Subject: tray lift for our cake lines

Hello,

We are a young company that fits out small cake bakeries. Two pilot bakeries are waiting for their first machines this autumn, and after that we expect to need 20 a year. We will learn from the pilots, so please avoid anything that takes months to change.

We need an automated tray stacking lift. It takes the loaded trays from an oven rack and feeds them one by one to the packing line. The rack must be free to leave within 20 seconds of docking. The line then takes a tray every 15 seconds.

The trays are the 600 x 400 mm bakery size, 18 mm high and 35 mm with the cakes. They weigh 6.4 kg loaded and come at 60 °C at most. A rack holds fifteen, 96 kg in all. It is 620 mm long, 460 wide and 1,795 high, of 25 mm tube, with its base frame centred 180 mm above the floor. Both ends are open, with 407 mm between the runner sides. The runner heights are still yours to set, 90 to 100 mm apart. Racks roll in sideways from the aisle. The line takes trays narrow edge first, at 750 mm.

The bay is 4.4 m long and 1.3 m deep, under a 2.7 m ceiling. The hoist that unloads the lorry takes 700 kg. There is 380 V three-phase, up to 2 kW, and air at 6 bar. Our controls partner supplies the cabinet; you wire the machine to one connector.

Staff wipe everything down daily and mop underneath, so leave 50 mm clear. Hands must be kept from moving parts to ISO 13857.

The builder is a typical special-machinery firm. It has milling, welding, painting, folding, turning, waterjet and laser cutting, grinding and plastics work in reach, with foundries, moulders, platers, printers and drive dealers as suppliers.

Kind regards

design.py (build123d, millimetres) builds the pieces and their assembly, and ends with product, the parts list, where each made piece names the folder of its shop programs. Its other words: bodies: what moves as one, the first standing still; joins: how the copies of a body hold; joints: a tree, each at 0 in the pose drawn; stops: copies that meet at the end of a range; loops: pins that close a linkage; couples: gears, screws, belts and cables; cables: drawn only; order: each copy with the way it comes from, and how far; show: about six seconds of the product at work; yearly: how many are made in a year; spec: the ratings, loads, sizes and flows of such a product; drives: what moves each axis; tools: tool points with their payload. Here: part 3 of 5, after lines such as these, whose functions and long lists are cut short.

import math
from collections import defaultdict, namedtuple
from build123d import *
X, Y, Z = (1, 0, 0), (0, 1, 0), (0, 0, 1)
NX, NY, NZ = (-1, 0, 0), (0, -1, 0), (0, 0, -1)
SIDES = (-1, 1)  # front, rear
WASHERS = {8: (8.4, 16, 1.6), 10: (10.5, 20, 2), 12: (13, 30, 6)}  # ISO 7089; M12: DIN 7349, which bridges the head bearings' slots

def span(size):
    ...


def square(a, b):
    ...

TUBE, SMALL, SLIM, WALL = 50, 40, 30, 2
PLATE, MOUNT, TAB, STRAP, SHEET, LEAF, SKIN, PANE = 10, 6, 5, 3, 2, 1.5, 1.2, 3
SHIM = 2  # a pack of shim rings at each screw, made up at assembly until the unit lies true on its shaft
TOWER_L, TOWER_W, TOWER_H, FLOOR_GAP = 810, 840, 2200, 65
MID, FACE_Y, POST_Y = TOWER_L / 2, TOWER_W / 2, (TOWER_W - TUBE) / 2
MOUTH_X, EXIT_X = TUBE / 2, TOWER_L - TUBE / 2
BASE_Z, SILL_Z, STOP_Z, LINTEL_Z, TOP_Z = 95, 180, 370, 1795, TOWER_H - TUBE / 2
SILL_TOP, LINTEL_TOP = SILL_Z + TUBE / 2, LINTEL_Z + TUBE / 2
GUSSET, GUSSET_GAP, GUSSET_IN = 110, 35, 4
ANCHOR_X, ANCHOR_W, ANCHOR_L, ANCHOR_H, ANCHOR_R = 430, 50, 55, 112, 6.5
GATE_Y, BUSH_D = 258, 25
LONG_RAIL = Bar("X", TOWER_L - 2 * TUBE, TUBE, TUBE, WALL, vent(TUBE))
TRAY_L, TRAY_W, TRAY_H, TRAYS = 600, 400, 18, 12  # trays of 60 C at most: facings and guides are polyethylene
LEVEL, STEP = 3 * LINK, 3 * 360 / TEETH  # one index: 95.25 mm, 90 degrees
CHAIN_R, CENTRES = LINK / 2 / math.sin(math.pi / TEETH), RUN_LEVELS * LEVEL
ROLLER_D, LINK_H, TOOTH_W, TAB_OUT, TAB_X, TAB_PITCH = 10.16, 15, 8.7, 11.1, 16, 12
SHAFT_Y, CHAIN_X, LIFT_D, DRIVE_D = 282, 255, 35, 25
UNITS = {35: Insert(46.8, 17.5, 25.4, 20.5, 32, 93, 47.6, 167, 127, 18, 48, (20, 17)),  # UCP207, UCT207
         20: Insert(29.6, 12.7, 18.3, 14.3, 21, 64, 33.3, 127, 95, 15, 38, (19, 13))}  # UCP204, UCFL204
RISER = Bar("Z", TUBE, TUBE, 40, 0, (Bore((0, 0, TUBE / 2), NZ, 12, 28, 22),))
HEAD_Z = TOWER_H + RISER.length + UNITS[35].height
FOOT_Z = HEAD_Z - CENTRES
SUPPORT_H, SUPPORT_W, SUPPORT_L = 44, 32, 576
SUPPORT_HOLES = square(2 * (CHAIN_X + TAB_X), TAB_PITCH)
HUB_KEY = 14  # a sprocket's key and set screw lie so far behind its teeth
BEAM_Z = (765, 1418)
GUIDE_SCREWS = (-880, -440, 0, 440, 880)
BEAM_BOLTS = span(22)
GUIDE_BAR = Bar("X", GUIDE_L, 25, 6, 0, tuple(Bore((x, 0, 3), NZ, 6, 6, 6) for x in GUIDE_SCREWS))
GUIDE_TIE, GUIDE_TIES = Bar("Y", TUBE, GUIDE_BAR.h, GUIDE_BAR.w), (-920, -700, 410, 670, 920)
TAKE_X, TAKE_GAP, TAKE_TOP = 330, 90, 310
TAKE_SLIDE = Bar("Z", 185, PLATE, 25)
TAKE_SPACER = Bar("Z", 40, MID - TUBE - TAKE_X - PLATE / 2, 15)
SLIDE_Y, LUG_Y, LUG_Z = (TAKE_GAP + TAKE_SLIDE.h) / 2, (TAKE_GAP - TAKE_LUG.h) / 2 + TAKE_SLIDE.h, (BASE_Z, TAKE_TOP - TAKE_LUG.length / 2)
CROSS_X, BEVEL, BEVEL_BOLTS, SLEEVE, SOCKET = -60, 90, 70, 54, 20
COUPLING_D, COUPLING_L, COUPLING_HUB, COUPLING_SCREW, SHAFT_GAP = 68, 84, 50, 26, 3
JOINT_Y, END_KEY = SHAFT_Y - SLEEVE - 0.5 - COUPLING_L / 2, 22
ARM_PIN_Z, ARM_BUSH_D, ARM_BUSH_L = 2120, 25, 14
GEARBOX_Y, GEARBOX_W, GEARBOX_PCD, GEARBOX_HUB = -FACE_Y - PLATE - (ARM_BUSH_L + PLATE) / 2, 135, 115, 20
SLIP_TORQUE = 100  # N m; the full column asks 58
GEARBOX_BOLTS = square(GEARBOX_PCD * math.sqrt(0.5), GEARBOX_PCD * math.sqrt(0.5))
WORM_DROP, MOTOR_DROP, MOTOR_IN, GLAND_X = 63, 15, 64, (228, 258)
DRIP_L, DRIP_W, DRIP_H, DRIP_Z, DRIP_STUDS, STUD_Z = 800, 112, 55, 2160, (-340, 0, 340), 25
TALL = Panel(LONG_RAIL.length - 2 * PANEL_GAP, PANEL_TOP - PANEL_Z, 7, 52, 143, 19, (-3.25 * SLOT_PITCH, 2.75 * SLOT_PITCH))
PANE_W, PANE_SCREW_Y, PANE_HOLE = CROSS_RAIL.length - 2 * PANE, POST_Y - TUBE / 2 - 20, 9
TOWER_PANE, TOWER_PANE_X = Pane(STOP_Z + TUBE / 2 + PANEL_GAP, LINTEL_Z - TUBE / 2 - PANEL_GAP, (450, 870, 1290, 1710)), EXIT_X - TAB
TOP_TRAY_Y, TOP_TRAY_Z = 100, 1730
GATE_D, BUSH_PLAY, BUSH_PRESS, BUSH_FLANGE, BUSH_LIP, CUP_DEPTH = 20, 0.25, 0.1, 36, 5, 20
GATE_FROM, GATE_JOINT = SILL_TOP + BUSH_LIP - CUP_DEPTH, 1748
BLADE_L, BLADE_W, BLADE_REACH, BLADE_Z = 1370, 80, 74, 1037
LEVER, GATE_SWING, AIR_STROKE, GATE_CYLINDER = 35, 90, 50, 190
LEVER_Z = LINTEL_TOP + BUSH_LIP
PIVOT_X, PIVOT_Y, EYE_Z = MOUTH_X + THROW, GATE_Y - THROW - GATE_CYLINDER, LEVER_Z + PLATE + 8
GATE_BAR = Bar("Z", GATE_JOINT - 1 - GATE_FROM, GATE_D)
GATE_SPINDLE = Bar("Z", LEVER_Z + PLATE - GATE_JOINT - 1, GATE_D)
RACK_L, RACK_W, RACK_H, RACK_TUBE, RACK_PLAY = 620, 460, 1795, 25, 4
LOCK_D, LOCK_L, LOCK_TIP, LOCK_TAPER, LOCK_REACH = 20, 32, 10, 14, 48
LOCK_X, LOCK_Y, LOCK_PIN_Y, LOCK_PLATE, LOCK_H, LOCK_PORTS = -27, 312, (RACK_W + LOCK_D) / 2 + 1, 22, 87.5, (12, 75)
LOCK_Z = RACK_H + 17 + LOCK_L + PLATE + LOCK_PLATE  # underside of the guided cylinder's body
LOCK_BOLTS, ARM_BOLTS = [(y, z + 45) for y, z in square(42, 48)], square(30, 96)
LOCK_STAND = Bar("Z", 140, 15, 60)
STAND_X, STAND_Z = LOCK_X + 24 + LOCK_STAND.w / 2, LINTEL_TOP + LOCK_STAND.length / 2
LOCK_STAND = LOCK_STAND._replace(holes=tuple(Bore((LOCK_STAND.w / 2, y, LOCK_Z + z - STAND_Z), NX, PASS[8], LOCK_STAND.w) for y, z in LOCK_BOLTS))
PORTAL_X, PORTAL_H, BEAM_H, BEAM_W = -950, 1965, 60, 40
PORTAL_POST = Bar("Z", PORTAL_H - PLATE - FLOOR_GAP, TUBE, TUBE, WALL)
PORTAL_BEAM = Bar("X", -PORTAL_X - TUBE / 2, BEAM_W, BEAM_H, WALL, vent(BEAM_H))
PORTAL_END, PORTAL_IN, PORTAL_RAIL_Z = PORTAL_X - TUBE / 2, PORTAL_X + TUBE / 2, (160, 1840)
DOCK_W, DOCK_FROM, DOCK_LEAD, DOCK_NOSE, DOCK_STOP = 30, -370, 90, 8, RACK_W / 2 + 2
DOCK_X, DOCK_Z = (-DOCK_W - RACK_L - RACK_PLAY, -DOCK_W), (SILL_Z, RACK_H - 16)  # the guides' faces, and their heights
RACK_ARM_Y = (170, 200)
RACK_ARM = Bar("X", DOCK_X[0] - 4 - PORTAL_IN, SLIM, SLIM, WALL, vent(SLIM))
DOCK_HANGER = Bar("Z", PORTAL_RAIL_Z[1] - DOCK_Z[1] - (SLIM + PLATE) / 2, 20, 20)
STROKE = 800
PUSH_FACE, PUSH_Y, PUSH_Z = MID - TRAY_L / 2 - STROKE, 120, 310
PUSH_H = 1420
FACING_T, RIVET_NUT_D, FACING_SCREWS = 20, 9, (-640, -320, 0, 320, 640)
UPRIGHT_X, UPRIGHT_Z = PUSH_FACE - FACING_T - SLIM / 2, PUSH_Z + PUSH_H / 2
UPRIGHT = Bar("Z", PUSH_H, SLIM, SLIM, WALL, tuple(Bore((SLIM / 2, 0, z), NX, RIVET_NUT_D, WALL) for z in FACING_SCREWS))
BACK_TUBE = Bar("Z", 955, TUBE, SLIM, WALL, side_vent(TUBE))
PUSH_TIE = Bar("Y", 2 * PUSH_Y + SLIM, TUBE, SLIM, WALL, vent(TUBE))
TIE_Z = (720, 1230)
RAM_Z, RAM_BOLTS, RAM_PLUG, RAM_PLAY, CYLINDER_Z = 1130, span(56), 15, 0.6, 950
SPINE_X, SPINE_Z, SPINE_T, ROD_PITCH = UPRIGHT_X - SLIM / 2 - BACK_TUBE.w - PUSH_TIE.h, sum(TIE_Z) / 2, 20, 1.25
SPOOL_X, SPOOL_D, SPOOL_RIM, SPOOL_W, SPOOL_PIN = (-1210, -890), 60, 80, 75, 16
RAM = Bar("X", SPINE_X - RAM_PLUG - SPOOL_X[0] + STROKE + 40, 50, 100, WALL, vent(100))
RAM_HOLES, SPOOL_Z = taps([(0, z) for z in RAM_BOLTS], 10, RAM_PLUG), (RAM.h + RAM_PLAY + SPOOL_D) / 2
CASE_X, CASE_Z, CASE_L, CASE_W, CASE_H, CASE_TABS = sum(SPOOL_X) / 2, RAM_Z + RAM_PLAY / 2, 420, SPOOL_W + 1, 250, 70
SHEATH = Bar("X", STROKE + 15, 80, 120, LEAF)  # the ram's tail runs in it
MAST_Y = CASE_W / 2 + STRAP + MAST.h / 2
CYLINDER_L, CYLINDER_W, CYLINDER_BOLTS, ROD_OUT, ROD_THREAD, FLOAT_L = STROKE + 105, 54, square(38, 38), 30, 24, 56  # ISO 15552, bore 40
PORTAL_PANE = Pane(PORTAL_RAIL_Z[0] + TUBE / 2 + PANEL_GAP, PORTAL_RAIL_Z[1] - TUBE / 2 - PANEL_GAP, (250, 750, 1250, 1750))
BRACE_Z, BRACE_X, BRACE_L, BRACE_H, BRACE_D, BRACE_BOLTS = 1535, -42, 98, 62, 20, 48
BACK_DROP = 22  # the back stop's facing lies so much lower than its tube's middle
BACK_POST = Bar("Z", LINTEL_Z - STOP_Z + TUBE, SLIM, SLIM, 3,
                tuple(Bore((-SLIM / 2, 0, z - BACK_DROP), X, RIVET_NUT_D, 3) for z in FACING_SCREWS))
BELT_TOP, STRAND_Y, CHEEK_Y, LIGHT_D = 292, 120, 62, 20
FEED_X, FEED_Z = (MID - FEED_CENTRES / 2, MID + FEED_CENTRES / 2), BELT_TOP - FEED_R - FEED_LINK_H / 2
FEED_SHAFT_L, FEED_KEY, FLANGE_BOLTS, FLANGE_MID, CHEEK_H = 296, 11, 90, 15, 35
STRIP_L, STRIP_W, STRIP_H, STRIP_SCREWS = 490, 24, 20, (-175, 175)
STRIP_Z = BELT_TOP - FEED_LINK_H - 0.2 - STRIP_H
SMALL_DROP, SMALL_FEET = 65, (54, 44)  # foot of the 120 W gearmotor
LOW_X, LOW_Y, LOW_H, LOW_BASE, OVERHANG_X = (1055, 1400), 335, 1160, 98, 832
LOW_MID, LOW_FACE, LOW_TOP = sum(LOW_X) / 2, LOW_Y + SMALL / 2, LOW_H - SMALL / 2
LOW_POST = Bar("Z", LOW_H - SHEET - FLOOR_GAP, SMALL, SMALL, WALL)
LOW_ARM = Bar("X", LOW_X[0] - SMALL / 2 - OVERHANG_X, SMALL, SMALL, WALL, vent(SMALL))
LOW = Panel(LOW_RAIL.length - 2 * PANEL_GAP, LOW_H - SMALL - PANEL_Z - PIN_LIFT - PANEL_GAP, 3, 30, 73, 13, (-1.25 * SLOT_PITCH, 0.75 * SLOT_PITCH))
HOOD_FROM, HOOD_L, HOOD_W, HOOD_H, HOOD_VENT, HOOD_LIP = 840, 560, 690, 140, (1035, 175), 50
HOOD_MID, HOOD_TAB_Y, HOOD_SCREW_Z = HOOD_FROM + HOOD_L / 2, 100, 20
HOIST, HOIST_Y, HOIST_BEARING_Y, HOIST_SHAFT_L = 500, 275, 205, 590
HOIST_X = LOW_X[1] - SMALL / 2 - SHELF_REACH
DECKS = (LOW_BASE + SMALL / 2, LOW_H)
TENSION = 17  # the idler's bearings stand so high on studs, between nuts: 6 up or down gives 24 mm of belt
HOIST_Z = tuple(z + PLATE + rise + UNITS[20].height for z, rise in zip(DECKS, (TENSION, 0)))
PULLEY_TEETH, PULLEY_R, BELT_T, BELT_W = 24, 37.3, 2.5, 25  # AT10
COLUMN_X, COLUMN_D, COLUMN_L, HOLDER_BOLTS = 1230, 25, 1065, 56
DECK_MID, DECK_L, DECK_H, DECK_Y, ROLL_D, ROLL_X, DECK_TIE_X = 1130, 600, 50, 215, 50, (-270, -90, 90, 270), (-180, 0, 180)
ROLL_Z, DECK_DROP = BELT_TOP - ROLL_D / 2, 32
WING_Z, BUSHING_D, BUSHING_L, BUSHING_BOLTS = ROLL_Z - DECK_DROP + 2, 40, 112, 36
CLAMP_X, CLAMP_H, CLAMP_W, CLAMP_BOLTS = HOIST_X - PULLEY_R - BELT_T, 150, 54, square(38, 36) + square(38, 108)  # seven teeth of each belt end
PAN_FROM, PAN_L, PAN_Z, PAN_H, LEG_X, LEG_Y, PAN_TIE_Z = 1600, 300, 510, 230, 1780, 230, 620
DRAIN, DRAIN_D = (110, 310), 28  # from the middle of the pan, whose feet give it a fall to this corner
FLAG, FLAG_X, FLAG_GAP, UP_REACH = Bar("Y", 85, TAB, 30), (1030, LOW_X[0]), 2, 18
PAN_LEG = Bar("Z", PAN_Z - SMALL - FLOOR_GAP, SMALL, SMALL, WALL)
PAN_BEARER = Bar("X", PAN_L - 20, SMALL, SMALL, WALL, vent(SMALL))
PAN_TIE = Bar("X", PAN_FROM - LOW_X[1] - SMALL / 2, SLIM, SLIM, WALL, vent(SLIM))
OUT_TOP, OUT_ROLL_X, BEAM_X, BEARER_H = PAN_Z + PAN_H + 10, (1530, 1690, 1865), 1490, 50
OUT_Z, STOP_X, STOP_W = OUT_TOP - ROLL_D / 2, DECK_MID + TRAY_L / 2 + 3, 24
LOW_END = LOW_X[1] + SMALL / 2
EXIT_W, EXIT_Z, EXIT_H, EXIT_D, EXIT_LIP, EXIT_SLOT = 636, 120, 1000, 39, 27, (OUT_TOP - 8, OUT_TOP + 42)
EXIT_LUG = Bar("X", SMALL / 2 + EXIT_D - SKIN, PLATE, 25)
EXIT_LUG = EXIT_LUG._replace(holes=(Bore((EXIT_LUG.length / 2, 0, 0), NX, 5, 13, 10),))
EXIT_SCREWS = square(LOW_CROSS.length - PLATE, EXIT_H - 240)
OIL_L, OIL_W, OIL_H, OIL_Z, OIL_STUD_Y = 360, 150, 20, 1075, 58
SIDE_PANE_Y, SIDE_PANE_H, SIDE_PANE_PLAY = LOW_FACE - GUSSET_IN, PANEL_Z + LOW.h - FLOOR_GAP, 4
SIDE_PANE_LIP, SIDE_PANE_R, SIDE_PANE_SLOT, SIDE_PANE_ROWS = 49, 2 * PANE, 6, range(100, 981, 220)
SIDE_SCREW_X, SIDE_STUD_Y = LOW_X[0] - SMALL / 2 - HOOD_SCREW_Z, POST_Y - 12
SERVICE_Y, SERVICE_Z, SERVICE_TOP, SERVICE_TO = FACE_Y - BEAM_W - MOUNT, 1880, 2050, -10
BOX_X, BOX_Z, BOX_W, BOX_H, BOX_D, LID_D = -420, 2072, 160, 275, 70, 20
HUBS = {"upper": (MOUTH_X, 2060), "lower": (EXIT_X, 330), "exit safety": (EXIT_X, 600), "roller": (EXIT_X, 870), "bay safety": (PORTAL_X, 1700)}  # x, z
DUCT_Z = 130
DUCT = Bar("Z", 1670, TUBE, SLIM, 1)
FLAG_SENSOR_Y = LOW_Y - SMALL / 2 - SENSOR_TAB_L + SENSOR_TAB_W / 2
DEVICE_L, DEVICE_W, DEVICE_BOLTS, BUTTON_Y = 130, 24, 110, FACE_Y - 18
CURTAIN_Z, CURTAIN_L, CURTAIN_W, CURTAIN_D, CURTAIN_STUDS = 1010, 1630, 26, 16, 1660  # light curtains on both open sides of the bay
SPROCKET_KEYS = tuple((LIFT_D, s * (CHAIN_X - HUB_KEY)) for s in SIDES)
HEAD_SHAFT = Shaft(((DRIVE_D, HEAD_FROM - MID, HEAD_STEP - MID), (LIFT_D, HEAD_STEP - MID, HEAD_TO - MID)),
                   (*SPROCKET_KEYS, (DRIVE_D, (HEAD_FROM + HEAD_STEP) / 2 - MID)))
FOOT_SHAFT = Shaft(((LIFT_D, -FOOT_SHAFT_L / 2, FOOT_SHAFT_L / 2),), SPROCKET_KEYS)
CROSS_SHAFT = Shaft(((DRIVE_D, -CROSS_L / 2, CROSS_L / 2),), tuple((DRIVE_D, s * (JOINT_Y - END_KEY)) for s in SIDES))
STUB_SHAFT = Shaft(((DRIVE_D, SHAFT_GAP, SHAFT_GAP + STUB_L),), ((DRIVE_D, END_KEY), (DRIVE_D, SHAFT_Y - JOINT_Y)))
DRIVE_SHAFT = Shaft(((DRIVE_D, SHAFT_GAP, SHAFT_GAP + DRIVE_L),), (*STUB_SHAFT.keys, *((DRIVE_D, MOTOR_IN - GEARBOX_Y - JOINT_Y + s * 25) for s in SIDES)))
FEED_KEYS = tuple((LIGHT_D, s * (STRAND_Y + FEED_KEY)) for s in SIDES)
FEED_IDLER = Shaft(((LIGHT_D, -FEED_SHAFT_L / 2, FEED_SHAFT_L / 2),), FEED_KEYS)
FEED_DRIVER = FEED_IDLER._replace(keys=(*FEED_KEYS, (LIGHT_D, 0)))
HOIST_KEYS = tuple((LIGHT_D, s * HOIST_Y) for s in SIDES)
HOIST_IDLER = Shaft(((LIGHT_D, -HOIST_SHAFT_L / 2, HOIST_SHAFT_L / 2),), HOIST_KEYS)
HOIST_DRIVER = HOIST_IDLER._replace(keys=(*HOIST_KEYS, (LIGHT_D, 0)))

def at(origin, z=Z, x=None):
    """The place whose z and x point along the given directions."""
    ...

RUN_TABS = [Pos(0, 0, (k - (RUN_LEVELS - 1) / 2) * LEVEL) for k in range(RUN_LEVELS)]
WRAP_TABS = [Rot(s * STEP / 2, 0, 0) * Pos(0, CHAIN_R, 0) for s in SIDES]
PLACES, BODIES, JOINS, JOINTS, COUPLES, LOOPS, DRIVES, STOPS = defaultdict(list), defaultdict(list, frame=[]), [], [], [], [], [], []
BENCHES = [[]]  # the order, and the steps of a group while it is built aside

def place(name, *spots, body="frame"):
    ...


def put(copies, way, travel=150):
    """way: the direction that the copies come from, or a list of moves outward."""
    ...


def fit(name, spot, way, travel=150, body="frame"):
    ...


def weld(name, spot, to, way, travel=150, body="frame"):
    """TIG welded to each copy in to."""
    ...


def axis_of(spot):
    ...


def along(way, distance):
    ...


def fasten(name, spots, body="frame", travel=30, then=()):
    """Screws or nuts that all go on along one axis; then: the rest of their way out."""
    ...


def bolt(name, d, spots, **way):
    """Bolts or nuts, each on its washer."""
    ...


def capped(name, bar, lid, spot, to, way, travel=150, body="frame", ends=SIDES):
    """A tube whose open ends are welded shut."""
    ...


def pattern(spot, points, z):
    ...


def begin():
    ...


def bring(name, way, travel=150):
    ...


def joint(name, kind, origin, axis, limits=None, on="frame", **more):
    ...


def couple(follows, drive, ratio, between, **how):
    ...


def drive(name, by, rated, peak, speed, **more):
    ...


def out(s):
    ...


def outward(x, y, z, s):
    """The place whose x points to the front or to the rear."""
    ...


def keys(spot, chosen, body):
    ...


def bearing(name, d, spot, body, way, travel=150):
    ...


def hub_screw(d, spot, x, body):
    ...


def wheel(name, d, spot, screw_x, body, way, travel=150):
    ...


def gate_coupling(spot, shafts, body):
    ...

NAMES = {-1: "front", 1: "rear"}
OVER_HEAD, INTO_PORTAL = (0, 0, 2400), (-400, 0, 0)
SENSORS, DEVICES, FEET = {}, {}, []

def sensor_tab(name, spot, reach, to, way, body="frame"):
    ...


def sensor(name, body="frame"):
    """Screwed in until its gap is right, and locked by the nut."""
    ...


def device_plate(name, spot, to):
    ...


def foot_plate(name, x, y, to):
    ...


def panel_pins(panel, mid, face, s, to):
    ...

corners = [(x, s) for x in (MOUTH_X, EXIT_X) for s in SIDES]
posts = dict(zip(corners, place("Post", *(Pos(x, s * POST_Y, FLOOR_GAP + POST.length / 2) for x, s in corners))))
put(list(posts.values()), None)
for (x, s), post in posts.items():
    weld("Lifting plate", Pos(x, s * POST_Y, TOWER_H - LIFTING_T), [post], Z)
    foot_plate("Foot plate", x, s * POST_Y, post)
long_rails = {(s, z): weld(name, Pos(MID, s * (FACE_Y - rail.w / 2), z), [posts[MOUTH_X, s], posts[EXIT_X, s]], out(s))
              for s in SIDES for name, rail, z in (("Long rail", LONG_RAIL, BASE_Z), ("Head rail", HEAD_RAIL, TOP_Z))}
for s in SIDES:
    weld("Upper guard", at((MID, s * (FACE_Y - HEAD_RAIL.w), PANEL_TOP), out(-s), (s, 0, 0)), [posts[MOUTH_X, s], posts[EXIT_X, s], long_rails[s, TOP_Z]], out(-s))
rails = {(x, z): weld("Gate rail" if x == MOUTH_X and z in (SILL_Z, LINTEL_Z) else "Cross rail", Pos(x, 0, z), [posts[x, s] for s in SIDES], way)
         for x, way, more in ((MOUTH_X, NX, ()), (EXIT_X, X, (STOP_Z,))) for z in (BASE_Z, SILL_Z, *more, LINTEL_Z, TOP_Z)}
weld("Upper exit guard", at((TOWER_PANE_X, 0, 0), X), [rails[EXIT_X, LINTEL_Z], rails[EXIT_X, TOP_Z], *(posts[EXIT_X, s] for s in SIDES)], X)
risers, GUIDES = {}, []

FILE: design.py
for s in SIDES:
    for e, x in zip(SIDES, (MOUTH_X, EXIT_X)):
        under = TOWER_H - TUBE
        weld("Gusset", at((x - e * TUBE / 2, s * (FACE_Y - GUSSET_IN - STRAP / 2), under), (0, e, 0), (-e, 0, 0)) * Rot(180, 0, 0) * Pos(0, 0, -STRAP / 2),
             [posts[x, s], long_rails[s, TOP_Z]], out(s))
        weld("Gusset", at((x + e * (TUBE / 2 - GUSSET_IN - STRAP / 2), s * (POST_Y - TUBE / 2), under), (s, 0, 0), out(-s)) * Pos(0, 0, -STRAP / 2),
             [posts[x, s], rails[x, TOP_Z]], (e, 0, 0))
        risers[x, s] = [weld("Riser", Pos(x, s * SHAFT_Y + y, TOWER_H + RISER.length / 2), [rails[x, TOP_Z]], Z) for y in span(UNITS[LIFT_D].bolts)]
        for z in BEAM_Z:
            weld("Guide arm", at((x - e * (TUBE - PLATE) / 2, s * (POST_Y + SHAFT_Y - TUBE) / 2, z), Z, (s, 0, 0)), [posts[x, s]], (e, 0, 0))
        lug_x, slide_x = x - e * (TUBE + TAKE_SPACER.w) / 2, MID + e * TAKE_X
        spacer = weld("Take-up spacer", Pos(lug_x, s * (SHAFT_Y - LUG_Y), SILL_Z), [rails[x, SILL_Z]], Z, 300)
        slide = weld("Take-up slide", Pos(slide_x, s * (SHAFT_Y - SLIDE_Y), TAKE_TOP - TAKE_SLIDE.length / 2), [spacer], Z, 300)
        bridge = weld("Take-up bridge", at((slide_x, s * SHAFT_Y, TAKE_TOP + PLATE * (e == s)), (0, 0, -e * s), (-e, 0, 0)), [slide, posts[x, s]], Z)
        for z, to in zip(LUG_Z, (rails[x, BASE_Z], bridge)):
            weld("Take-up lug", Pos(lug_x, s * (SHAFT_Y + LUG_Y), z), [to], (-e, 0, 0))
    beams = []
    for z in BEAM_Z:
        ends = [at((MID + e * LONG_RAIL.length / 2, s * SHAFT_Y, z), (e, 0, 0)) for e in SIDES]
        begin()
        beams.append(fit("Guide beam", Pos(MID, s * SHAFT_Y, z), None))
        for end in ends:
            weld("Beam end", end * Pos(0, 0, -PLATE), beams[-1:], axis_of(end))
        bring(f"{NAMES[s]} guide beam {len(beams)}", out(s), 250)
        for end in ends:
            bolt("Bolt M8x25", 8, pattern(end, [(0, y) for y in BEAM_BOLTS], PLATE))
    for x in span(2 * CHAIN_X):
        middle = Pos(MID + x, s * SHAFT_Y, FOOT_Z + CENTRES / 2)
        spots = [middle * at((0, k * (TUBE + GUIDE_BAR.h) / 2, 0), out(k), Z) for k in SIDES]
        bars = [weld("Guide bar", spot, beams, Z, 2000) for spot in spots]
        loaded, returning = (spot * Pos(0, 0, GUIDE_BAR.h / 2) for spot in spots[::s])
        GUIDES += [("Lipped chain guide", loaded * Rot(0, 0, 180 * (s * x < 0))), ("Chain guide", returning)]
        for z in GUIDE_TIES:
            weld("Guide tie", middle * Pos(0, 0, z), bars, (-x / CHAIN_X, 0, 0))
    weld("Head plate", Pos(CROSS_X, s * SHAFT_Y, HEAD_Z - BEVEL / 2 - SHIM - PLATE), risers[MOUTH_X, s], NX)
    weld("Anchor", outward(ANCHOR_X, s * FACE_Y, 0, -s), [long_rails[s, BASE_Z]], out(s))
    panel_pins(TALL, MID, FACE_Y, s, [posts[MOUTH_X, s], posts[EXIT_X, s]])
    sensor_tab(("tall guard", s), at((TUBE + 20, s * (FACE_Y - TUBE - TAB), 1000), out(s), X), 52, posts[MOUTH_X, s], NX)
torque_pad_at = at((MOUTH_X, -FACE_Y, ARM_PIN_Z), NY)
weld("Torque pad", torque_pad_at, [posts[MOUTH_X, -1]], NY)
for y in DRIP_STUDS:
    weld("Weld stud", at((0, y, DRIP_Z + STUD_Z), X), [rails[MOUTH_X, TOP_Z]], NX)
BACK_X, BACK_Z = TOWER_L - TUBE - SLIM, (STOP_Z + LINTEL_Z) / 2
capped("Back post", BACK_POST, "Slim cap", Pos(BACK_X + SLIM / 2, 0, BACK_Z), [rails[EXIT_X, z] for z in (STOP_Z, LINTEL_Z)], Z, 2000)
shelf_at = Pos(FEED_X[1], 0, FEED_Z - SMALL_DROP - SHIM - PLATE)
weld("Motor shelf", shelf_at, [rails[EXIT_X, SILL_Z]], out(-1), 40)
cheeks = {s: weld("Conveyor cheek", at((MID, s * (CHEEK_Y + PLATE / 2) + PLATE / 2, FEED_Z), NY), [rails[x, SILL_Z] for x in (MOUTH_X, EXIT_X)], NX, 900) for s in SIDES}
for s in SIDES:
    for x in STRIP_SCREWS:
        weld("Strip bracket", at((MID + x, s * STRAND_Y, STRIP_Z - PLATE), Z, (s, 0, 0)), [cheeks[s]], out(s), 400)
lintel = rails[MOUTH_X, LINTEL_Z]
weld("Pivot pad", Pos(PIVOT_X, 0, LINTEL_TOP), [lintel], NX)
for s in SIDES:
    weld("Lock stand", Pos(STAND_X, s * LOCK_Y, STAND_Z), [lintel], NX)
sensor_tab("level", at((200, SHAFT_Y - TUBE / 2, FOOT_Z + 12 * LEVEL + 10), NY, NZ), 45.5, beams[1], NY)  # 2 off the supports' backs
sensor_tab("top tray", at((TOWER_L - TUBE, TOP_TRAY_Y, TOP_TRAY_Z), NX, NZ), 40, rails[EXIT_X, LINTEL_Z], NZ)
sensor_tab("gap sender", at((75, 0, LINTEL_TOP - TUBE), NZ, X), 14, lintel, NX)
sensor_tab("gap receiver", at((75, 0, SILL_TOP), Z, X), 30, rails[MOUTH_X, SILL_Z], NX)
sensor_tab("conveyor tray", at((350, CHEEK_Y - 60, 225), Z, NY), 30, cheeks[1], Z)
sensor_tab("rack", at((DOCK_X[1] - RACK_TUBE / 2, 200, LINTEL_TOP + TAB), NZ, NX), 13, lintel, NX)  # looks down on the rear corner of its top frame
duct_at = Pos(MOUTH_X, FACE_Y + DUCT.h / 2, DUCT_Z + DUCT.length / 2)
duct = weld("Cable duct", duct_at, [posts[MOUTH_X, 1]], Y)


def pane_tabs(pane, x, way, to):
    """Gives the seats of a pane's screws."""
    seats = [(at((x, s * PANE_SCREW_Y, z), way, Z), to[s]) for s in SIDES for z in pane.screws]
    for seat, post in seats:
        weld("Hood tab", seat * Pos(0, 0, -TAB), [post], way)
    return [seat for seat, _ in seats]


tower_seats = pane_tabs(TOWER_PANE, TOWER_PANE_X, X, {s: posts[EXIT_X, s] for s in SIDES})

# ---- Portal, welded to the tower
portal = {}
for s in SIDES:
    beam = weld("Portal beam", Pos(-PORTAL_BEAM.length / 2, s * (FACE_Y - BEAM_W / 2), PORTAL_H - BEAM_H / 2), [posts[MOUTH_X, s]], NX)
    portal[s] = weld("Portal post", Pos(PORTAL_X, s * POST_Y, FLOOR_GAP + PORTAL_POST.length / 2), [beam], NX)
    weld("Eye plate", Pos(PORTAL_X, s * POST_Y, PORTAL_H - PLATE), [portal[s]], Z)
    foot_plate("Foot plate", PORTAL_X, s * POST_Y, portal[s])
    weld("Anchor", Pos(PORTAL_END, s * POST_Y, 0), [portal[s]], NX)  # takes the cylinder's thrust to the floor
    device_plate(f"{NAMES[s]} stop", at((PORTAL_END, s * BUTTON_Y, 1130), NX, Z), portal[s])
device_plate("inlet", at((PORTAL_END, POST_Y, 1700), NX, Z), portal[1])
device_plate("start valve", at((PORTAL_END, POST_Y, 1865), NX, Z), portal[1])

for name, (x, z) in HUBS.items():
    device_plate(name, at((x, FACE_Y, z), Y, Z), posts.get((x, 1), portal[1]))
weld("Service plate", at((0, SERVICE_Y + MOUNT, SERVICE_Z), NY), [beam], NY)
portal_rails = [weld("Cross rail", Pos(PORTAL_X, 0, z), portal.values(), NX) for z in PORTAL_RAIL_Z]
portal_seats = pane_tabs(PORTAL_PANE, PORTAL_END, NX, portal)
CURTAINS = {(name, s): (at((x, s * POST_Y, CURTAIN_Z), way, Z), post) for s in SIDES
            for name, x, way, post in (("Light curtain sender", 0, NX, posts[MOUTH_X, s]), ("Light curtain receiver", PORTAL_IN, X, portal[s]))}
for spot, post in CURTAINS.values():
    for x in span(CURTAIN_STUDS):
        weld("Weld stud", spot * at((x, 0, 0), NZ), [post], axis_of(spot))

# ---- Dock: guides on both ends of the rack, at its base and at its top frame, take the push; they are set to a gauge rack for welding
for z, rail, rail_z, y, mouth_rail in zip(DOCK_Z, portal_rails, PORTAL_RAIL_Z, RACK_ARM_Y, (rails[MOUTH_X, SILL_Z], lintel)):
    holders = [capped("Rack arm", RACK_ARM, "Slim cap", Pos(PORTAL_IN + RACK_ARM.length / 2, s * y, rail_z), [rail], X, ends=(1,)) for s in SIDES]
    if rail_z > z:
        holders = [weld("Guide hanger", Pos(DOCK_X[0] - DOCK_W / 2, s * y, z + (PLATE + DOCK_HANGER.length) / 2), [arm], NZ) for s, arm in zip(SIDES, holders)]
    for e, x, to in zip((1, -1), DOCK_X, (holders, [mouth_rail])):
        weld("Rack guide", at((x, 0, z - e * PLATE / 2), (0, 0, e), (e, 0, 0)), to, (e, 0, 0))

# ---- The ram's case, welded between two masts
case_at = Pos(CASE_X, 0, CASE_Z)
CASE_SEATS = [case_at * Pos(s * CASE_TABS, s * (CASE_W / 2 - HOOD_SCREW_Z), CASE_H / 2) for s in SIDES]
begin()
case_sides = place("Ram case side", *(case_at * at((0, s * CASE_W / 2, 0), out(s)) for s in SIDES))
put(case_sides, None)
case_ends = [weld("Ram case end", case_at * at((e * CASE_L / 2, 0, 0), (e, 0, 0)), case_sides, (e, 0, 0)) for e in SIDES]
weld("Ram case cover", case_at * Pos(0, 0, -CASE_H / 2 - SKIN), case_sides, NZ)
for seat, side in zip(CASE_SEATS, case_sides):
    weld("Hood tab", seat * Pos(0, 0, -TAB), [side], Z)
sheath_at = case_at * Pos(-(CASE_L + SHEATH.length) / 2 - STRAP, 0, 0)
sheath = weld("Ram sheath", sheath_at, case_ends[:1], NX)
masts = [weld("Mast", Pos(PORTAL_X, s * MAST_Y, sum(PORTAL_RAIL_Z) / 2), [side, *portal_rails], out(s)) for s, side in zip(SIDES, case_sides)]
cylinder_at = at((PORTAL_IN, 0, CYLINDER_Z), X)
weld("Cylinder plate", cylinder_at, masts, X)
bring("ram case", NX)

# ---- Low station and pan: a weldment on feet of its own
corners = [(x, s) for x in LOW_X for s in SIDES]
low_posts = dict(zip(corners, place("Low post", *(Pos(x, s * LOW_Y, FLOOR_GAP + LOW_POST.length / 2) for x, s in corners))))
put(list(low_posts.values()), X)
low_arms, ties = [], []
for s in SIDES:
    pair = [low_posts[x, s] for x in LOW_X]
    for x, post in zip(LOW_X, pair):
        weld("Small cap", Pos(x, s * LOW_Y, LOW_H - SHEET), [post], Z)
        foot_plate("Small foot plate", x, s * LOW_Y, post)
    base, top = (weld("Low rail", Pos(LOW_MID, s * LOW_Y, z), pair, out(s)) for z in (LOW_BASE, LOW_TOP))
    low_arms.append(weld("Low arm", Pos(OVERHANG_X + LOW_ARM.length / 2, s * LOW_Y, LOW_TOP), pair[:1], out(s)))
    weld("Small cap", at((OVERHANG_X, s * LOW_Y, LOW_TOP), NX), low_arms[-1:], Z)
    weld("Gusset", at((LOW_X[0] - SMALL / 2, s * (LOW_FACE - GUSSET_IN - STRAP / 2) + STRAP / 2, LOW_H - SMALL), NY, NX), [pair[0], low_arms[-1]], out(s))
    weld("Anchor", outward(LOW_MID + ANCHOR_X - MID, s * LOW_FACE, 0, -s), [base], out(s))
    weld("Column foot", at((COLUMN_X, s * HOIST_Y, DECKS[0]), Z, (s, 0, 0)), [base], Z)
    weld("Column head", at((COLUMN_X, s * HOIST_Y, DECKS[1]), Z, (s, 0, 0)), [top], Z)
    panel_pins(LOW, LOW_MID, LOW_FACE, s, pair)
    sensor_tab(("low guard", s), at((LOW_X[0] + 40, s * (LOW_FACE - SMALL - TAB), 1000), out(s), X), 42, pair[0], out(-s))
    ties.append(weld("Pan tie", Pos(PAN_FROM - PAN_TIE.length / 2, s * LOW_Y, PAN_TIE_Z), pair[1:], X))
weld("Low cross rail", Pos(LOW_X[0], 0, LOW_BASE), [low_posts[LOW_X[0], s] for s in SIDES], NX, 100)
overhang = weld("Low cross rail", Pos(OVERHANG_X + SMALL / 2, 0, LOW_TOP), low_arms, Z)
for z in DECKS:
    end_rail = weld("Low cross rail", Pos(LOW_X[1], 0, z - SMALL / 2), [low_posts[LOW_X[1], s] for s in SIDES], X)
    for s in SIDES:
        weld("Bearing pad", Pos(HOIST_X, s * HOIST_BEARING_Y, z), [end_rail], Z)
    if z == DECKS[0]:
        for s in SIDES:
            weld("Tray stop", at((0, s * STRAND_Y + TAB / 2, 0), NY), [end_rail], X, 100)
for y, z in EXIT_SCREWS:
    weld("Guard lug", Pos(LOW_X[1] + EXIT_LUG.length / 2, y, EXIT_Z + EXIT_H / 2 + z), [low_posts[LOW_X[1], SIDES[y > 0]]], X)
OIL_STUDS = [at((LOW_END - SMALL, s * OIL_STUD_Y, LOW_TOP), NX) for s in SIDES]
for spot in OIL_STUDS:
    weld("Weld stud", spot * Rot(180, 0, 0), [end_rail], NX)
device_plate("exit stop", at((LOW_END, -150, LOW_H + 42), X, Z), end_rail)
hoist_shelf_at = Pos(HOIST_X, 0, HOIST_Z[1] - SMALL_DROP - SHIM - PLATE)
weld("Motor shelf", hoist_shelf_at, [end_rail], Z)
HOOD_SCREWS = {e: [at((HOOD_MID + e * HOOD_L / 2, s * HOOD_TAB_Y, LOW_H + HOOD_SCREW_Z), (e, 0, 0)) for s in SIDES] for e in SIDES}
for e, rail in zip(SIDES, (overhang, end_rail)):
    for spot in HOOD_SCREWS[e]:
        weld("Hood tab", spot * Pos(0, 0, -SKIN - TAB), [rail], Z)
flag_up = WING_Z + TAB / 2 + OUT_TOP - BELT_TOP  # where the flags stand when the platform is level with the outfeed
sensor_tab("platform up", at((FLAG_X[0] + FLAG.h / 2 + FLAG_GAP + UP_REACH, -FLAG_SENSOR_Y, flag_up), NX, Y), UP_REACH, low_posts[LOW_X[0], -1], Y)
sensor_tab("platform down", at((FLAG_X[1], FLAG_SENSOR_Y, WING_Z - 47), Z, NY), 45, low_posts[LOW_X[0], 1], Z)
pan = weld("Outfeed pan", Pos(PAN_FROM + PAN_L / 2, 0, PAN_Z), ties, X)
pan_cross = weld("Pan cross rail", Pos(LEG_X, 0, PAN_Z - SMALL / 2), [pan], NZ)
for s in SIDES:
    weld("Pan end", at((PAN_FROM + PAN_L / 2, s * (LOW_FACE - LEAF), PAN_Z + PAN_H / 2), out(s)), [pan], out(s))
    bearer = capped("Pan bearer", PAN_BEARER, "Small cap", Pos(PAN_FROM + PAN_L / 2, s * LEG_Y, PAN_Z - SMALL / 2), [pan, pan_cross], NZ)
    foot_plate("Small foot plate", LEG_X, s * LEG_Y, weld("Pan leg", Pos(LEG_X, s * LEG_Y, FLOOR_GAP + PAN_LEG.length / 2), [bearer], X))
    bearer_at = at((0, s * (DECK_Y + TAB / 2) + TAB / 2, OUT_Z), NY)
    weld("Roller bearer", bearer_at, [pan], Z)
    roller_arm = weld("Roller arm", bearer_at, [pan], Z)
    sensor_tab(("exit beam", s), at((BEAM_X, s * (DECK_Y + 2 * TAB), OUT_TOP + 12), out(-s), Z), 13, roller_arm, Z)
sensor_tab("outfeed tray", at((PAN_FROM - 22, DECK_Y - 60, OUT_Z - 25), Z, NY), 35, roller_arm, NZ)
weld("Drain socket", at((PAN_FROM + PAN_L / 2 + DRAIN[0], DRAIN[1], PAN_Z), NZ), [pan], NZ)
device_plate("line socket", at((LEG_X + 70, -100, PAN_Z), NZ, NY), pan)
EARTHS = [Pos(BOX_X - 50, FACE_Y - BEAM_W / 2, PORTAL_H), at((TOWER_L, LOW_Y, SILL_Z), X, NZ), at((LOW_X[0] - SMALL / 2, LOW_Y, 170), NX, NZ)]
for spot, tube in zip(EARTHS, (beam, rails[EXIT_X, SILL_Z], low_posts[LOW_X[0], 1])):
    weld("Weld stud", spot * Rot(180, 0, 0), [tube], Y)
side_studs = {s: [at((TOWER_L, s * SIDE_STUD_Y, z), X) for z in SIDE_PANE_ROWS] for s in SIDES}
side_seats = {s: [at((SIDE_SCREW_X, s * SIDE_PANE_Y, z), out(s), Z) for z in SIDE_PANE_ROWS] for s in SIDES}
for s in SIDES:
    for spot, seat in zip(side_studs[s], side_seats[s]):
        weld("Pane stud", spot * Rot(180, 0, 0), [posts[EXIT_X, s]], X)
        weld("Hood tab", seat * Pos(0, 0, -TAB), [low_posts[LOW_X[0], s]], out(s))  # level with the gusset, which backs the pane's top

# ---- Feet and lifting eyes
for k, (x, y) in enumerate(FEET):
    begin()
    fit("Levelling foot", Pos(x, y, 0), None)
    fasten("Nut M16", [Pos(x, y, FLOOR_GAP - PLATE - 14.8)], travel=60)
    bring(f"foot {k + 1}", NZ, 60)
fasten("Lifting eye", [Pos(PORTAL_X, s * POST_Y, PORTAL_H) for s in SIDES])
fasten("Blanking screw, thread lock", [Pos(x, s * POST_Y, TOWER_H) for x, s in posts])

# ---- Sensors
for name in SENSORS:
    if name != "rack":
        sensor(name)

# ---- Chain guides and back stop
for name, spot in GUIDES:
    fit(name, spot, Z, 2000)
    fasten("Guide screw, thread lock", [spot * Pos(x, 0, 0) for x in GUIDE_SCREWS], travel=42)


def facing(spot, tube, travel, body="frame"):
    seats = [spot * Pos(x, 0, 0) for x in FACING_SCREWS]
    JOINS.extend([fit("Rivet nut", seat, axis_of(spot), travel, body), tube, "crimp"] for seat in seats)  # upset behind the wall by the setting tool
    fit("Facing", spot, [along(axis_of(spot), 100), OVER_HEAD], body=body)
    fasten("Guide screw, thread lock", seats, body, travel)


facing(at((BACK_X, 0, BACK_Z - BACK_DROP), NX, Z), "Back post-1", 900)


# ---- Conveyor
def small_drive(name, shelf, body, way):
    put(place("Motor shim", *pattern(shelf, square(*SMALL_FEET), PLATE)), way)
    spot = shelf * Pos(0, 0, PLATE + SHIM + SMALL_DROP)
    unit = place(name, spot) + place(name + " output", spot * Rot(0, 0, 90), body=body)
    put(unit, way)
    fasten("Cap screw M6x20", pattern(shelf * Rot(180, 0, 0), square(*SMALL_FEET), 0))
    return unit


feed_unit, feed_wheels = small_drive("Conveyor gearmotor", shelf_at, "conveyor", [(-100, 0, 0), (0, 0, 2300)]), {}
for body, name, shaft, x in (("conveyor tail", "Conveyor idler shaft", FEED_IDLER, FEED_X[0]), ("conveyor", "Conveyor drive shaft", FEED_DRIVER, FEED_X[1])):
    spot = outward(x, 0, FEED_Z, 1)
    begin()
    fit(name, spot, None, body=body)
    keys(spot, shaft.keys[2:], body)
    bring(body + " shaft", NY, 700)
    for s in SIDES:
        seat = outward(x, s * (CHEEK_Y + PLATE + FLANGE_MID), FEED_Z, s)
        bearing("Flange bearing", LIGHT_D, seat, body, out(s), 100)
        heads, nuts = ([seat * at((depth - FLANGE_MID, y, 0), way) for y in span(FLANGE_BOLTS)] for depth, way in ((11, X), (-PLATE, NX)))
        way_out = [(0, 0, 80), (math.copysign(50, MID - x), 0, 0), OVER_HEAD]
        bolt("Bolt M10x25" if shaft is FEED_DRIVER else "Bolt M10x35", 10, heads, travel=38, then=way_out)
        if shaft is FEED_IDLER:
            bolt("Nut M10", 10, nuts, travel=15, then=way_out)
    keys(spot, FEED_KEYS, body)
    for s in SIDES:
        feed_wheels[body, s] = wheel("Conveyor sprocket", LIGHT_D, outward(x, s * STRAND_Y, FEED_Z, s), HUB_KEY, body, out(s), 50)
    joint(body, "hinge", spot.position, Y)
for s in SIDES:
    strip = Pos(MID, s * STRAND_Y, STRIP_Z)
    fit("Wear strip", strip, Z)
    fasten("Guide screw, thread lock", [strip * Pos(x, 0, 0) for x in STRIP_SCREWS], travel=45)
    chain = place("Conveyor chain", at((MID, s * STRAND_Y, FEED_Z), X, Y))
    BENCHES[-1].append({"put": chain, "in_place": "threaded"})  # closed by its connecting link
    couple("conveyor tail", "conveyor", 1, [feed_wheels["conveyor tail", s], feed_wheels["conveyor", s]], belt=chain[0])
drive("conveyor", feed_unit, 11, 20, 420)


# ---- Lift shafts
def take_up(x, e, s):
    """Keeper, jack screw and its two nuts; they give 20 mm for the chain's wear."""
    way_out = [(-e * 25, 0, 0), (0, 0, 50), (0, s * 300, 0)]
    fit("Take-up keeper", at((x, s * (SHAFT_Y + SLIDE_Y), sum(LUG_Z) / 2), Z, (s, 0, 0)), [(0, s * 10, 0), *way_out])
    fasten("Cap screw M6x20", [at((x - e * PLATE / 2, s * (SHAFT_Y + LUG_Y), z), (-e, 0, 0)) for z in LUG_Z], travel=35, then=way_out[1:])
    fit("Nut M12", Pos(x, s * SHAFT_Y, TAKE_TOP - 10.8), [(-e * 35, 0, 0), way_out[-1]])
    fasten("Jack screw", [Pos(x, s * SHAFT_Y, FOOT_Z + 150)], travel=70, then=way_out[-1:])
    fasten("Nut M12", [Pos(x, s * SHAFT_Y, TAKE_TOP + PLATE)], travel=70, then=way_out[-1:])


sprockets = {}
for s in SIDES:
    for end, name, shaft, z in (("head", "Head shaft", HEAD_SHAFT, HEAD_Z), ("foot", "Foot shaft", FOOT_SHAFT, FOOT_Z)):
        body, spot = f"{NAMES[s]} {end} shaft", Pos(MID, s * SHAFT_Y, z)
        begin()
        fit(name, spot, None, body=body)
        keys(spot, SPROCKET_KEYS, body)
        for e in SIDES:
            sprockets[end, s, e] = wheel("Lift sprocket", LIFT_D, spot * at((e * CHAIN_X, 0, 0), Z, (e, 0, 0)), -HUB_KEY, body, (e, 0, 0), 250)
            seat = spot * at((e * (TAKE_X if end == "foot" else MID - MOUTH_X), 0, 0), Z, (-e, 0, 0))
            bearing("Take-up bearing" if end == "foot" else "Head bearing", LIFT_D, seat, body, (e, 0, 0))
        keys(spot, shaft.keys[2:], body)
        bring(body, Z if end == "head" else out(s), 350)
        if end == "head":
            bolt("Bolt M12x40", 12, pattern(spot, square(EXIT_X - MOUTH_X, UNITS[35].bolts), UNITS[35].foot - UNITS[35].height), travel=45)
        else:
            for e in SIDES:
                take_up(MID + e * TAKE_X, e, s)
        joint(body, "hinge", spot.position, (s, 0, 0))

# ---- Head drive: gearmotor, cross shaft, and two bevel boxes of opposite hand
joint("lift", "hinge", (CROSS_X, 0, HEAD_Z), Y, [0, STEP])
cross_at = outward(CROSS_X, 0, HEAD_Z, 1)
BEVELS = {-1: ("Bevel box", "Bevel sleeve", "Bevel output"), 1: ("Rear bevel box", "Rear bevel sleeve", "Rear bevel output")}
for s in SIDES:
    spot, head, (box, sleeve, output) = Pos(CROSS_X, s * SHAFT_Y, HEAD_Z), f"{NAMES[s]} head shaft", BEVELS[s]
    put(place("Bevel shim", *pattern(spot, square(BEVEL_BOLTS, BEVEL_BOLTS), -BEVEL / 2 - SHIM)), Z)
    gears = place(output, spot, body=head) + place(sleeve, spot * Rot(0, 0, -90 * s), body="lift")
    put(place(box, spot) + gears, NX)
    bolt("Cap screw M8x25", 8, pattern(spot * Rot(180, 0, 0), square(BEVEL_BOLTS, BEVEL_BOLTS), BEVEL / 2 + SHIM + PLATE))
    couple(head, "lift", 1, gears, unit=True)
# Every hub is keyed, and with all keyways upward the supports of both sides are level
begin()
fit("Cross shaft", cross_at, None, body="lift")
keys(cross_at, CROSS_SHAFT.keys, "lift")
for s in SIDES:
    wheel("Shaft coupling", DRIVE_D, cross_at * Pos(s * JOINT_Y, 0, 0), -s * COUPLING_SCREW, "lift", out(s))
bring("cross shaft", Z)
for s, name, shaft in ((-1, "Drive shaft", DRIVE_SHAFT), (1, "Stub shaft", STUB_SHAFT)):
    spot = outward(CROSS_X, s * JOINT_Y, HEAD_Z, s)
    begin()
    fit(name, spot, None, body="lift")
    keys(spot, shaft.keys, "lift")
    bring(name.lower(), out(s), 300)
    hub_screw(DRIVE_D, cross_at, s * (JOINT_Y + COUPLING_SCREW), "lift")
gearbox_at = Pos(CROSS_X, GEARBOX_Y, HEAD_Z)
motor_at, worm_at = gearbox_at * Pos(0, -MOTOR_IN, -MOTOR_DROP), gearbox_at * Pos(0, -MOTOR_IN, -WORM_DROP)
begin()
put([*place("Gearbox", gearbox_at), *place("Gearbox wheel", gearbox_at * Rot(0, 0, -90), body="lift"), *place("Gearbox worm", worm_at, body="lift worm"),
     *place("Lift rotor", motor_at, body="lift rotor"), *(place(name, motor_at)[0] for name in ("Lift motor", "Lift brake", "Lift encoder", "Terminal box"))], None)
torque_plate = fit("Torque plate", gearbox_at * at((0, PLATE, 0), NY), Y)
JOINS.append([fit("Torque bush", torque_pad_at * Pos(0, 0, PLATE + ARM_BUSH_L / 2), Y), torque_plate, "press"])
bolt("Bolt M8x25", 8, pattern(gearbox_at * at((0, PLATE, 0), Y), GEARBOX_BOLTS, 0))
bring("lift gearmotor", NY, 200)
bolt("Bolt M10x25", 10, [torque_pad_at * Pos(0, 0, PLATE + ARM_BUSH_L)])
hub_screw(DRIVE_D, gearbox_at * Rot(0, 0, 90), GEARBOX_HUB, "lift")
joint("lift worm", "hinge", worm_at.position, X)
joint("lift rotor", "hinge", (motor_at * Pos(200, 0, 0)).position, X)
couple("lift worm", "lift", 20, ["Gearbox worm-1", "Gearbox wheel-1"], unit=True)
couple("lift rotor", "lift worm", -3, ["Lift rotor-1", "Gearbox worm-1"], unit=True)
# The gearmotor gives 200 N m, and 300 at its peak; its limiter passes only what one bevel box and two chains bear
drive("lift", ["Lift motor-1", "Lift rotor-1"], SLIP_TORQUE, SLIP_TORQUE, 138, brake=True)
fit("Drip pan", Pos(-DRIP_W / 2, 0, DRIP_Z), NX)
fasten("Nut M8", [at((-SKIN, y, DRIP_Z + STUD_Z), NX) for y in DRIP_STUDS])

# ---- Chains and supports; in each loop's own frame +y points to the trays
for s in SIDES:
    frame = at((MID, s * SHAFT_Y, 0), Z, (-s, 0, 0))
    run, back, head, foot = (f"{NAMES[s]} {part}" for part in ("loaded run", "return run", "head shaft", "foot shaft"))
    stretches = {run: ("Chain run", frame * Pos(0, CHAIN_R, FOOT_Z + (CENTRES + LEVEL) / 2), RUN_TABS),
                 back: ("Chain run", frame * Pos(0, -CHAIN_R, FOOT_Z + (CENTRES - LEVEL) / 2) * Rot(180, 0, 0), RUN_TABS),
                 head: ("Chain wrap", frame * Pos(0, 0, HEAD_Z) * Rot(180 - STEP / 2, 0, 0), WRAP_TABS),
                 foot: ("Chain wrap", frame * Pos(0, 0, FOOT_Z) * Rot(-STEP / 2, 0, 0), WRAP_TABS)}
    for e in SIDES:
        side = Pos(CHAIN_X, 0, 0) if e != s else Pos(-CHAIN_X, 0, 0) * Rot(0, 180, 0)
        chain = place("Lift chain", frame * Pos(0, 0, FOOT_Z + CENTRES / 2) * side)[0]
        links = {body: place(name, spot * side, body=body)[0] for body, (name, spot, _) in stretches.items()}
        BENCHES[-1].append({"put": [chain, *links.values()], "in_place": "threaded"})  # closed by its connecting link
        couple(foot, head, 1, [sprockets["foot", s, e], sprockets["head", s, e]], belt=chain)
    for body, shaft, end, way in ((run, head, "head", NZ), (back, foot, "foot", Z)):
        joint(body, "slide", stretches[body][1].position, way, [0, LEVEL])
        couple(body, shaft, LEVEL / STEP, [links[body], sprockets[end, s, e]], friction=True)
    for body, (_, spot, tabs) in stretches.items():
        for group in ([tabs] if tabs is RUN_TABS else [[tab] for tab in tabs]):
            seats = [spot * tab * at((0, TAB_OUT + LEAF, 0), Y) for tab in group]
            way = axis_of(seats[0])
            supports = place("Support", *(spot * tab * Pos(0, TAB_OUT, -SUPPORT_H / 2) for tab in group), body=body)
            put(supports, [along(way, 3), OVER_HEAD] if tabs is RUN_TABS else way, 20)
            screws = defaultdict(list)
            for screw in (screw for seat in seats for screw in pattern(seat, SUPPORT_HOLES, 0)):
                x, _, z = screw.position
                past_lips = ((math.copysign(43, x - MID), 0, 0), OVER_HEAD)
                screws[() if way[2] else (along(way, 200),) if body == back and z < TAKE_TOP else past_lips].append(screw)
            for then, spots in screws.items():
                fasten("Support screw, thread lock", spots, body, 18, then)

# ---- The work: the lowest tray lies on the conveyor, the others on their supports
shelf_z = [FOOT_Z + (k + 1) * LEVEL - SUPPORT_H / 2 + LEAF for k in range(TRAYS)]
OUTFEED, INFEED = BEAM_X + 20 + TRAY_L / 2 - MID, 720  # a tray waits for the line with its tail past the exit beam, 80 clear of the platform
SET_DOWN = shelf_z[1] - BELT_TOP  # so far the next tray sinks, until the conveyor takes it off its supports
for k, z in enumerate([BELT_TOP, *shelf_z[1:]]):
    body = f"tray {k + 1}" if k else "tray feed"
    begin()
    tray = fit("Tray", Pos(MID, 0, z), None, body=body)
    JOINS.append([fit("Cakes", Pos(MID, 0, z + 1), Z, body=body), tray, "rests"])
    bring(body, NX, INFEED)

# ---- Stop bars and rack locks
for s in SIDES:
    gate, case, piston, lock = (f"{NAMES[s]} {part}" for part in ("stop bar", "bar cylinder", "bar piston", "rack lock"))
    spot = Pos(MOUTH_X, s * GATE_Y, 0)
    JOINS.append([fit("Gate cup", spot * Pos(0, 0, SILL_TOP), Z, 80), rails[MOUTH_X, SILL_Z], "press"])
    JOINS.append([fit("Gate bush", spot * Pos(0, 0, LINTEL_TOP), [(0, 0, 80), INTO_PORTAL]), lintel, "press"])
    begin()
    bar = fit("Stop bar", spot * Pos(0, 0, GATE_FROM + GATE_BAR.length / 2), None, body=gate)
    weld("Stop blade", spot * at((-GATE_D / 2, s * (BLADE_W / 2 - BLADE_REACH), BLADE_Z), NX, Z), [bar], NX, body=gate)
    bring(gate, [(0, 0, CUP_DEPTH + 1), (-300, 0, 0), (0, s * 400, 0)])
    begin()
    spindle = fit("Gate spindle", spot * Pos(0, 0, LEVER_Z + PLATE - GATE_SPINDLE.length / 2), None, body=gate)
    weld("Gate lever", spot * Pos(0, 0, LEVER_Z) * Rot(0, 0, -s * GATE_SWING / 2), [spindle], Z, body=gate)
    bring(f"{NAMES[s]} lever", [(0, 0, 100), INTO_PORTAL])
    gate_coupling(spot * at((0, 0, GATE_JOINT), NX, Z), [bar, spindle], gate)
    pivot = outward(PIVOT_X, s * PIVOT_Y, EYE_Z, s)
    unit = place("Gate cylinder", pivot, body=case) + place("Gate piston rod", pivot, body=piston)
    put(unit, [(0, 0, 60), INTO_PORTAL])
    fasten("Shoulder screw", [pivot * Pos(0, 0, -8)])
    fasten("Shoulder screw", [pivot * Pos(GATE_CYLINDER, 0, -8)], gate, 50, [INTO_PORTAL])
    joint(gate, "hinge", (MOUTH_X, s * GATE_Y, LINTEL_Z), (0, 0, s), [0, GATE_SWING])
    joint(case, "hinge", pivot.position, Z)
    joint(piston, "slide", (pivot * Pos(100, 0, 0)).position, out(s), [0, AIR_STROKE], on=case)
    LOOPS.append({"between": [piston, gate], "at": tuple((pivot * Pos(GATE_CYLINDER, 0, 0)).position), "axis": Z})
    drive(gate, unit, 10, 12, 90)
    spot = at((LOCK_X, s * LOCK_Y, LOCK_Z), Z, (-s, 0, 0))
    under = spot * Pos(0, 0, -LOCK_PLATE - PLATE)
    begin()
    unit = place("Lock cylinder", spot) + place("Lock piston rod", spot, body=lock)
    put(unit, None)
    fit("Lock arm", under * at((0, 0, PLATE * (s < 0)), (0, 0, s), (s, 0, 0)), NZ, body=lock)
    fasten("Cap screw M8x20", pattern(under * Rot(180, 0, 0), ARM_BOLTS, 0), lock)
    fit("Lock pin", under * Pos(s * LOCK_REACH, LOCK_Y - LOCK_PIN_Y, 0), NZ, body=lock)
    fasten("Bolt M10x20", [under * Pos(s * LOCK_REACH, LOCK_Y - LOCK_PIN_Y, PLATE)], lock, 21)
    bring(lock, [(0, -s * 62, 0), INTO_PORTAL])
    fasten("Cap screw M8x25", [at((STAND_X + LOCK_STAND.w / 2, s * LOCK_Y + y, LOCK_Z + z), X) for y, z in LOCK_BOLTS], travel=66, then=[(0, -s * 150, 0), OVER_HEAD])
    joint(lock, "slide", (spot * Pos(0, 0, 20)).position, NZ, [0, AIR_STROKE])
    drive(lock, unit, 480, 480, 100)
sensor("rack")

# ---- Pusher: rollers, ram, frame and cylinder
SPOOLS = {}  # degrees that each turns in a stroke
for s, level in zip(SIDES, ("lower", "upper")):
    for x, end in zip(SPOOL_X, ("outer", "inner")):
        body, spot = f"{level} {end} ram roller", at((x, 0, CASE_Z + s * SPOOL_Z), out(-s))
        fit("Ram roller", spot, Z, 300, body)
        fasten("Roller screw, thread lock", [spot * Pos(0, 0, -CASE_W / 2)], travel=110)
        fasten("Nut M12", [spot * at((0, 0, -CASE_W / 2 - STRAP), NZ)])
        joint(body, "hinge", spot.position, Y)
        SPOOLS[body] = round(-s * math.degrees(2 * STROKE / SPOOL_D))
fit("Ram case cover", case_at * Pos(0, 0, CASE_H / 2), Z)
fasten("Cover screw", [seat * Pos(0, 0, SKIN) for seat in CASE_SEATS])
begin()
ram_plate = fit("Ram plate", at((SPINE_X - RAM_PLUG, 0, RAM_Z), X), None, body="pusher")
capped("Ram", RAM, "Ram cap", Pos(SPINE_X - RAM_PLUG - RAM.length / 2, 0, RAM_Z), [ram_plate], NX, body="pusher", ends=(-1,))
bring("ram", NX, 1300)
JOINS.append([fit("Sheath plug", sheath_at * at((-SHEATH.length / 2, 0, 0), NX), NX, 30), sheath, "press"])
begin()
back_x = SPINE_X + PUSH_TIE.h
spine = fit("Spine", Pos(SPINE_X + SPINE_T / 2, 0, SPINE_Z), None, body="pusher")
push_ties = [capped("Pusher tie", PUSH_TIE, "Tie cap", Pos(back_x - PUSH_TIE.h / 2, 0, z), [spine], X, body="pusher") for z in TIE_Z]
uprights, braces = {}, {s: at((UPRIGHT_X + BRACE_X, s * (PUSH_Y + SLIM / 2), BRACE_Z), out(s)) for s in SIDES}
for s in SIDES:
    back_tube = capped("Back tube", BACK_TUBE, "Tie cap", Pos(back_x + BACK_TUBE.w / 2, s * PUSH_Y, PUSH_Z + BACK_TUBE.length / 2), push_ties, out(s), body="pusher")
    uprights[s] = capped("Upright", UPRIGHT, "Slim cap", Pos(UPRIGHT_X, s * PUSH_Y, UPRIGHT_Z), [back_tube], X, body="pusher")
    weld("Brace plate", braces[s], [uprights[s]], out(s), body="pusher")
weld("Top tie", Pos(UPRIGHT_X, 0, PUSH_Z + PUSH_H - SLIM / 2), uprights.values(), Z, body="pusher")
for s in SIDES:
    facing(at((PUSH_FACE - FACING_T, s * PUSH_Y, UPRIGHT_Z), X, Z), uprights[s], 100, "pusher")
    fit("Brace holder", braces[s] * Pos(0, 0, PLATE), out(s), body="pusher")
    fasten("Cap screw M6x16", pattern(braces[s], [(x, 0) for x in span(BRACE_BOLTS)], PLATE + 8), "pusher")
fit("Brace rod", Pos(UPRIGHT_X + BRACE_X, 0, BRACE_Z), NY, 400, "pusher")
for s in SIDES:
    fasten("Grub screw", [braces[s] * at((0, BRACE_D / 2 + 6, PLATE + BRACE_D - 6), Y)], "pusher", 12)
float_at = at((SPINE_X - 6, 0, CYLINDER_Z), NX)
begin()
fit("Floating joint", float_at, None, body="pusher")
fasten("Rod nut", [float_at * Rot(180, 0, 0)], "pusher")
bring("floating joint", NX, 40)
bring("pusher frame", [(300, 0, 0), (0, -800, 0)])
bolt("Bolt M10x35", 10, [at((SPINE_X + SPINE_T, 0, RAM_Z + z), X) for z in RAM_BOLTS], body="pusher", travel=45)
begin()
unit = place("Pusher cylinder", Pos(cylinder_at.position)) + place("Pusher piston rod", Pos(cylinder_at.position), body="pusher")
put(unit, None)
fit("Rod nut", float_at * Pos(0, 0, FLOAT_L), X, 30, "pusher")
bring("pusher cylinder", NX, 400)
fasten("Cap screw M6x20", pattern(cylinder_at, CYLINDER_BOLTS, PLATE), travel=32, then=[(0, -600, 0)])
joint("pusher", "slide", (SPOOL_X[1], 0, RAM_Z), X, [0, STROKE])
STOPS += [{"joint": "pusher", "at": end, "between": unit[::-1]} for end in (0, STROKE)]
drive("pusher", unit, 750, 750, 200)

# ---- Station: shafts, platform, columns and belts
tension_seats = pattern(Pos(HOIST_X, 0, DECKS[0]), square(UNITS[LIGHT_D].bolts, 2 * HOIST_BEARING_Y), PLATE + TENSION)
fasten("Tension stud, thread lock", [seat * Pos(0, 0, 60 - PLATE - TENSION) for seat in tension_seats])
fasten("Nut M10", [seat * Pos(0, 0, -WASHERS[10][2] - 8.4) for seat in tension_seats], travel=100, then=[(200, 0, 0)])
fasten("Washer M10", [seat * Pos(0, 0, -WASHERS[10][2]) for seat in tension_seats], travel=100, then=[(200, 0, 0)])
hoist_unit, pulleys = small_drive("Station gearmotor", hoist_shelf_at, "station shaft", Z), {}
for body, name, shaft, z in (("station idler", "Station idler shaft", HOIST_IDLER, HOIST_Z[0]), ("station shaft", "Station drive shaft", HOIST_DRIVER, HOIST_Z[1])):
    spot = outward(HOIST_X, 0, z, 1)
    begin()
    fit(name, spot, None, body=body)
    keys(spot, shaft.keys[2:], body)
    if shaft is HOIST_DRIVER:
        bring(body, NY, 800)
    for s in SIDES:
        bearing("Station bearing", LIGHT_D, outward(HOIST_X, s * HOIST_BEARING_Y, z, s), body, out(s))
    if shaft is HOIST_IDLER:
        bring(body, [(0, 0, 700), (700, 0, 0)])
    bolt("Bolt M10x30" if shaft is HOIST_DRIVER else "Nut M10", 10,
         pattern(spot, square(2 * HOIST_BEARING_Y, UNITS[20].bolts), UNITS[20].foot - UNITS[20].height), travel=100, then=[(200, 0, 0)])
    keys(spot, HOIST_KEYS, body)
    for s in SIDES:
        pulleys[body, s] = wheel("Belt pulley", LIGHT_D, outward(HOIST_X, s * HOIST_Y, z, s), -24, body, out(s))
    joint(body, "hinge", spot.position, Y)
fit("Oil tray", Pos(LOW_END - SMALL - OIL_L / 2, 0, OIL_Z), [(-15, 0, 0), (0, 0, -100), (500, 0, 0)])
fasten("Nut M8", [spot * Pos(0, 0, SKIN) for spot in OIL_STUDS], travel=15, then=[(0, 0, 200)])


def roller(body, x, z, driven, on):
    spot = outward(x, 0, z, 1)
    unit = place("Roller motor" if driven else "Idler axle", spot, body=on) + place("Driven roller" if driven else "Idler roller", spot, body=body)
    put(unit, Z)
    for s in SIDES:
        fasten("Nut M12", [at((x, s * (DECK_Y + TAB), z), out(s))], on, 14)
    joint(body, "hinge", spot.position, Y, on=on)
    if driven:
        drive(body, unit, 1, 2, 640)


begin()
deck_ties = place("Deck tie", *(Pos(DECK_MID + x, 0, WING_Z + SLIM / 2) for x in DECK_TIE_X), body="station lift")
put(deck_ties, None)
sensor_tab("station tray", at((DECK_MID + DECK_TIE_X[-1] + 40, 0, WING_Z - TAB), Z, X), 40, deck_ties[-1], NZ, "station lift")
sensor("station tray", "station lift")
wings, bushings = {}, {}
for s in SIDES:
    deck_side = weld("Deck side", at((DECK_MID, s * (DECK_Y + TAB / 2) + TAB / 2, ROLL_Z), NY), deck_ties, out(s), body="station lift")
    wings[s] = weld("Deck wing", at((COLUMN_X, s * HOIST_Y, WING_Z + PLATE * (s < 0)), (0, 0, s)), [deck_side], out(s), body="station lift")
    weld("Sensor flag", Pos(FLAG_X[s > 0], s * (DECK_Y + TAB + FLAG.length / 2), WING_Z + TAB / 2), [deck_side], out(s), body="station lift")
    weld("Clamp post", at((CLAMP_X - PLATE, s * HOIST_Y, WING_Z + PLATE + CLAMP_H / 2), X), [wings[s]], Z, body="station lift")
ROLLERS = ("entry roller", "second roller", "third roller", "exit roller")
for x, body in zip(ROLL_X, ROLLERS):
    roller(body, DECK_MID + x, ROLL_Z, abs(x) == ROLL_X[-1], "station lift")
for s in SIDES:
    spot = Pos(COLUMN_X, s * HOIST_Y, WING_Z + PLATE)
    bushings[s] = fit("Ball bushing", spot, Z, body="station lift")
    fasten("Cap screw M5x16", pattern(spot, square(BUSHING_BOLTS, BUSHING_BOLTS), 8), "station lift", 120)
bring("platform", [(0, 0, 570), (1200, 0, 0)])
HOIST_RATIO = 360 / (10 * PULLEY_TEETH)
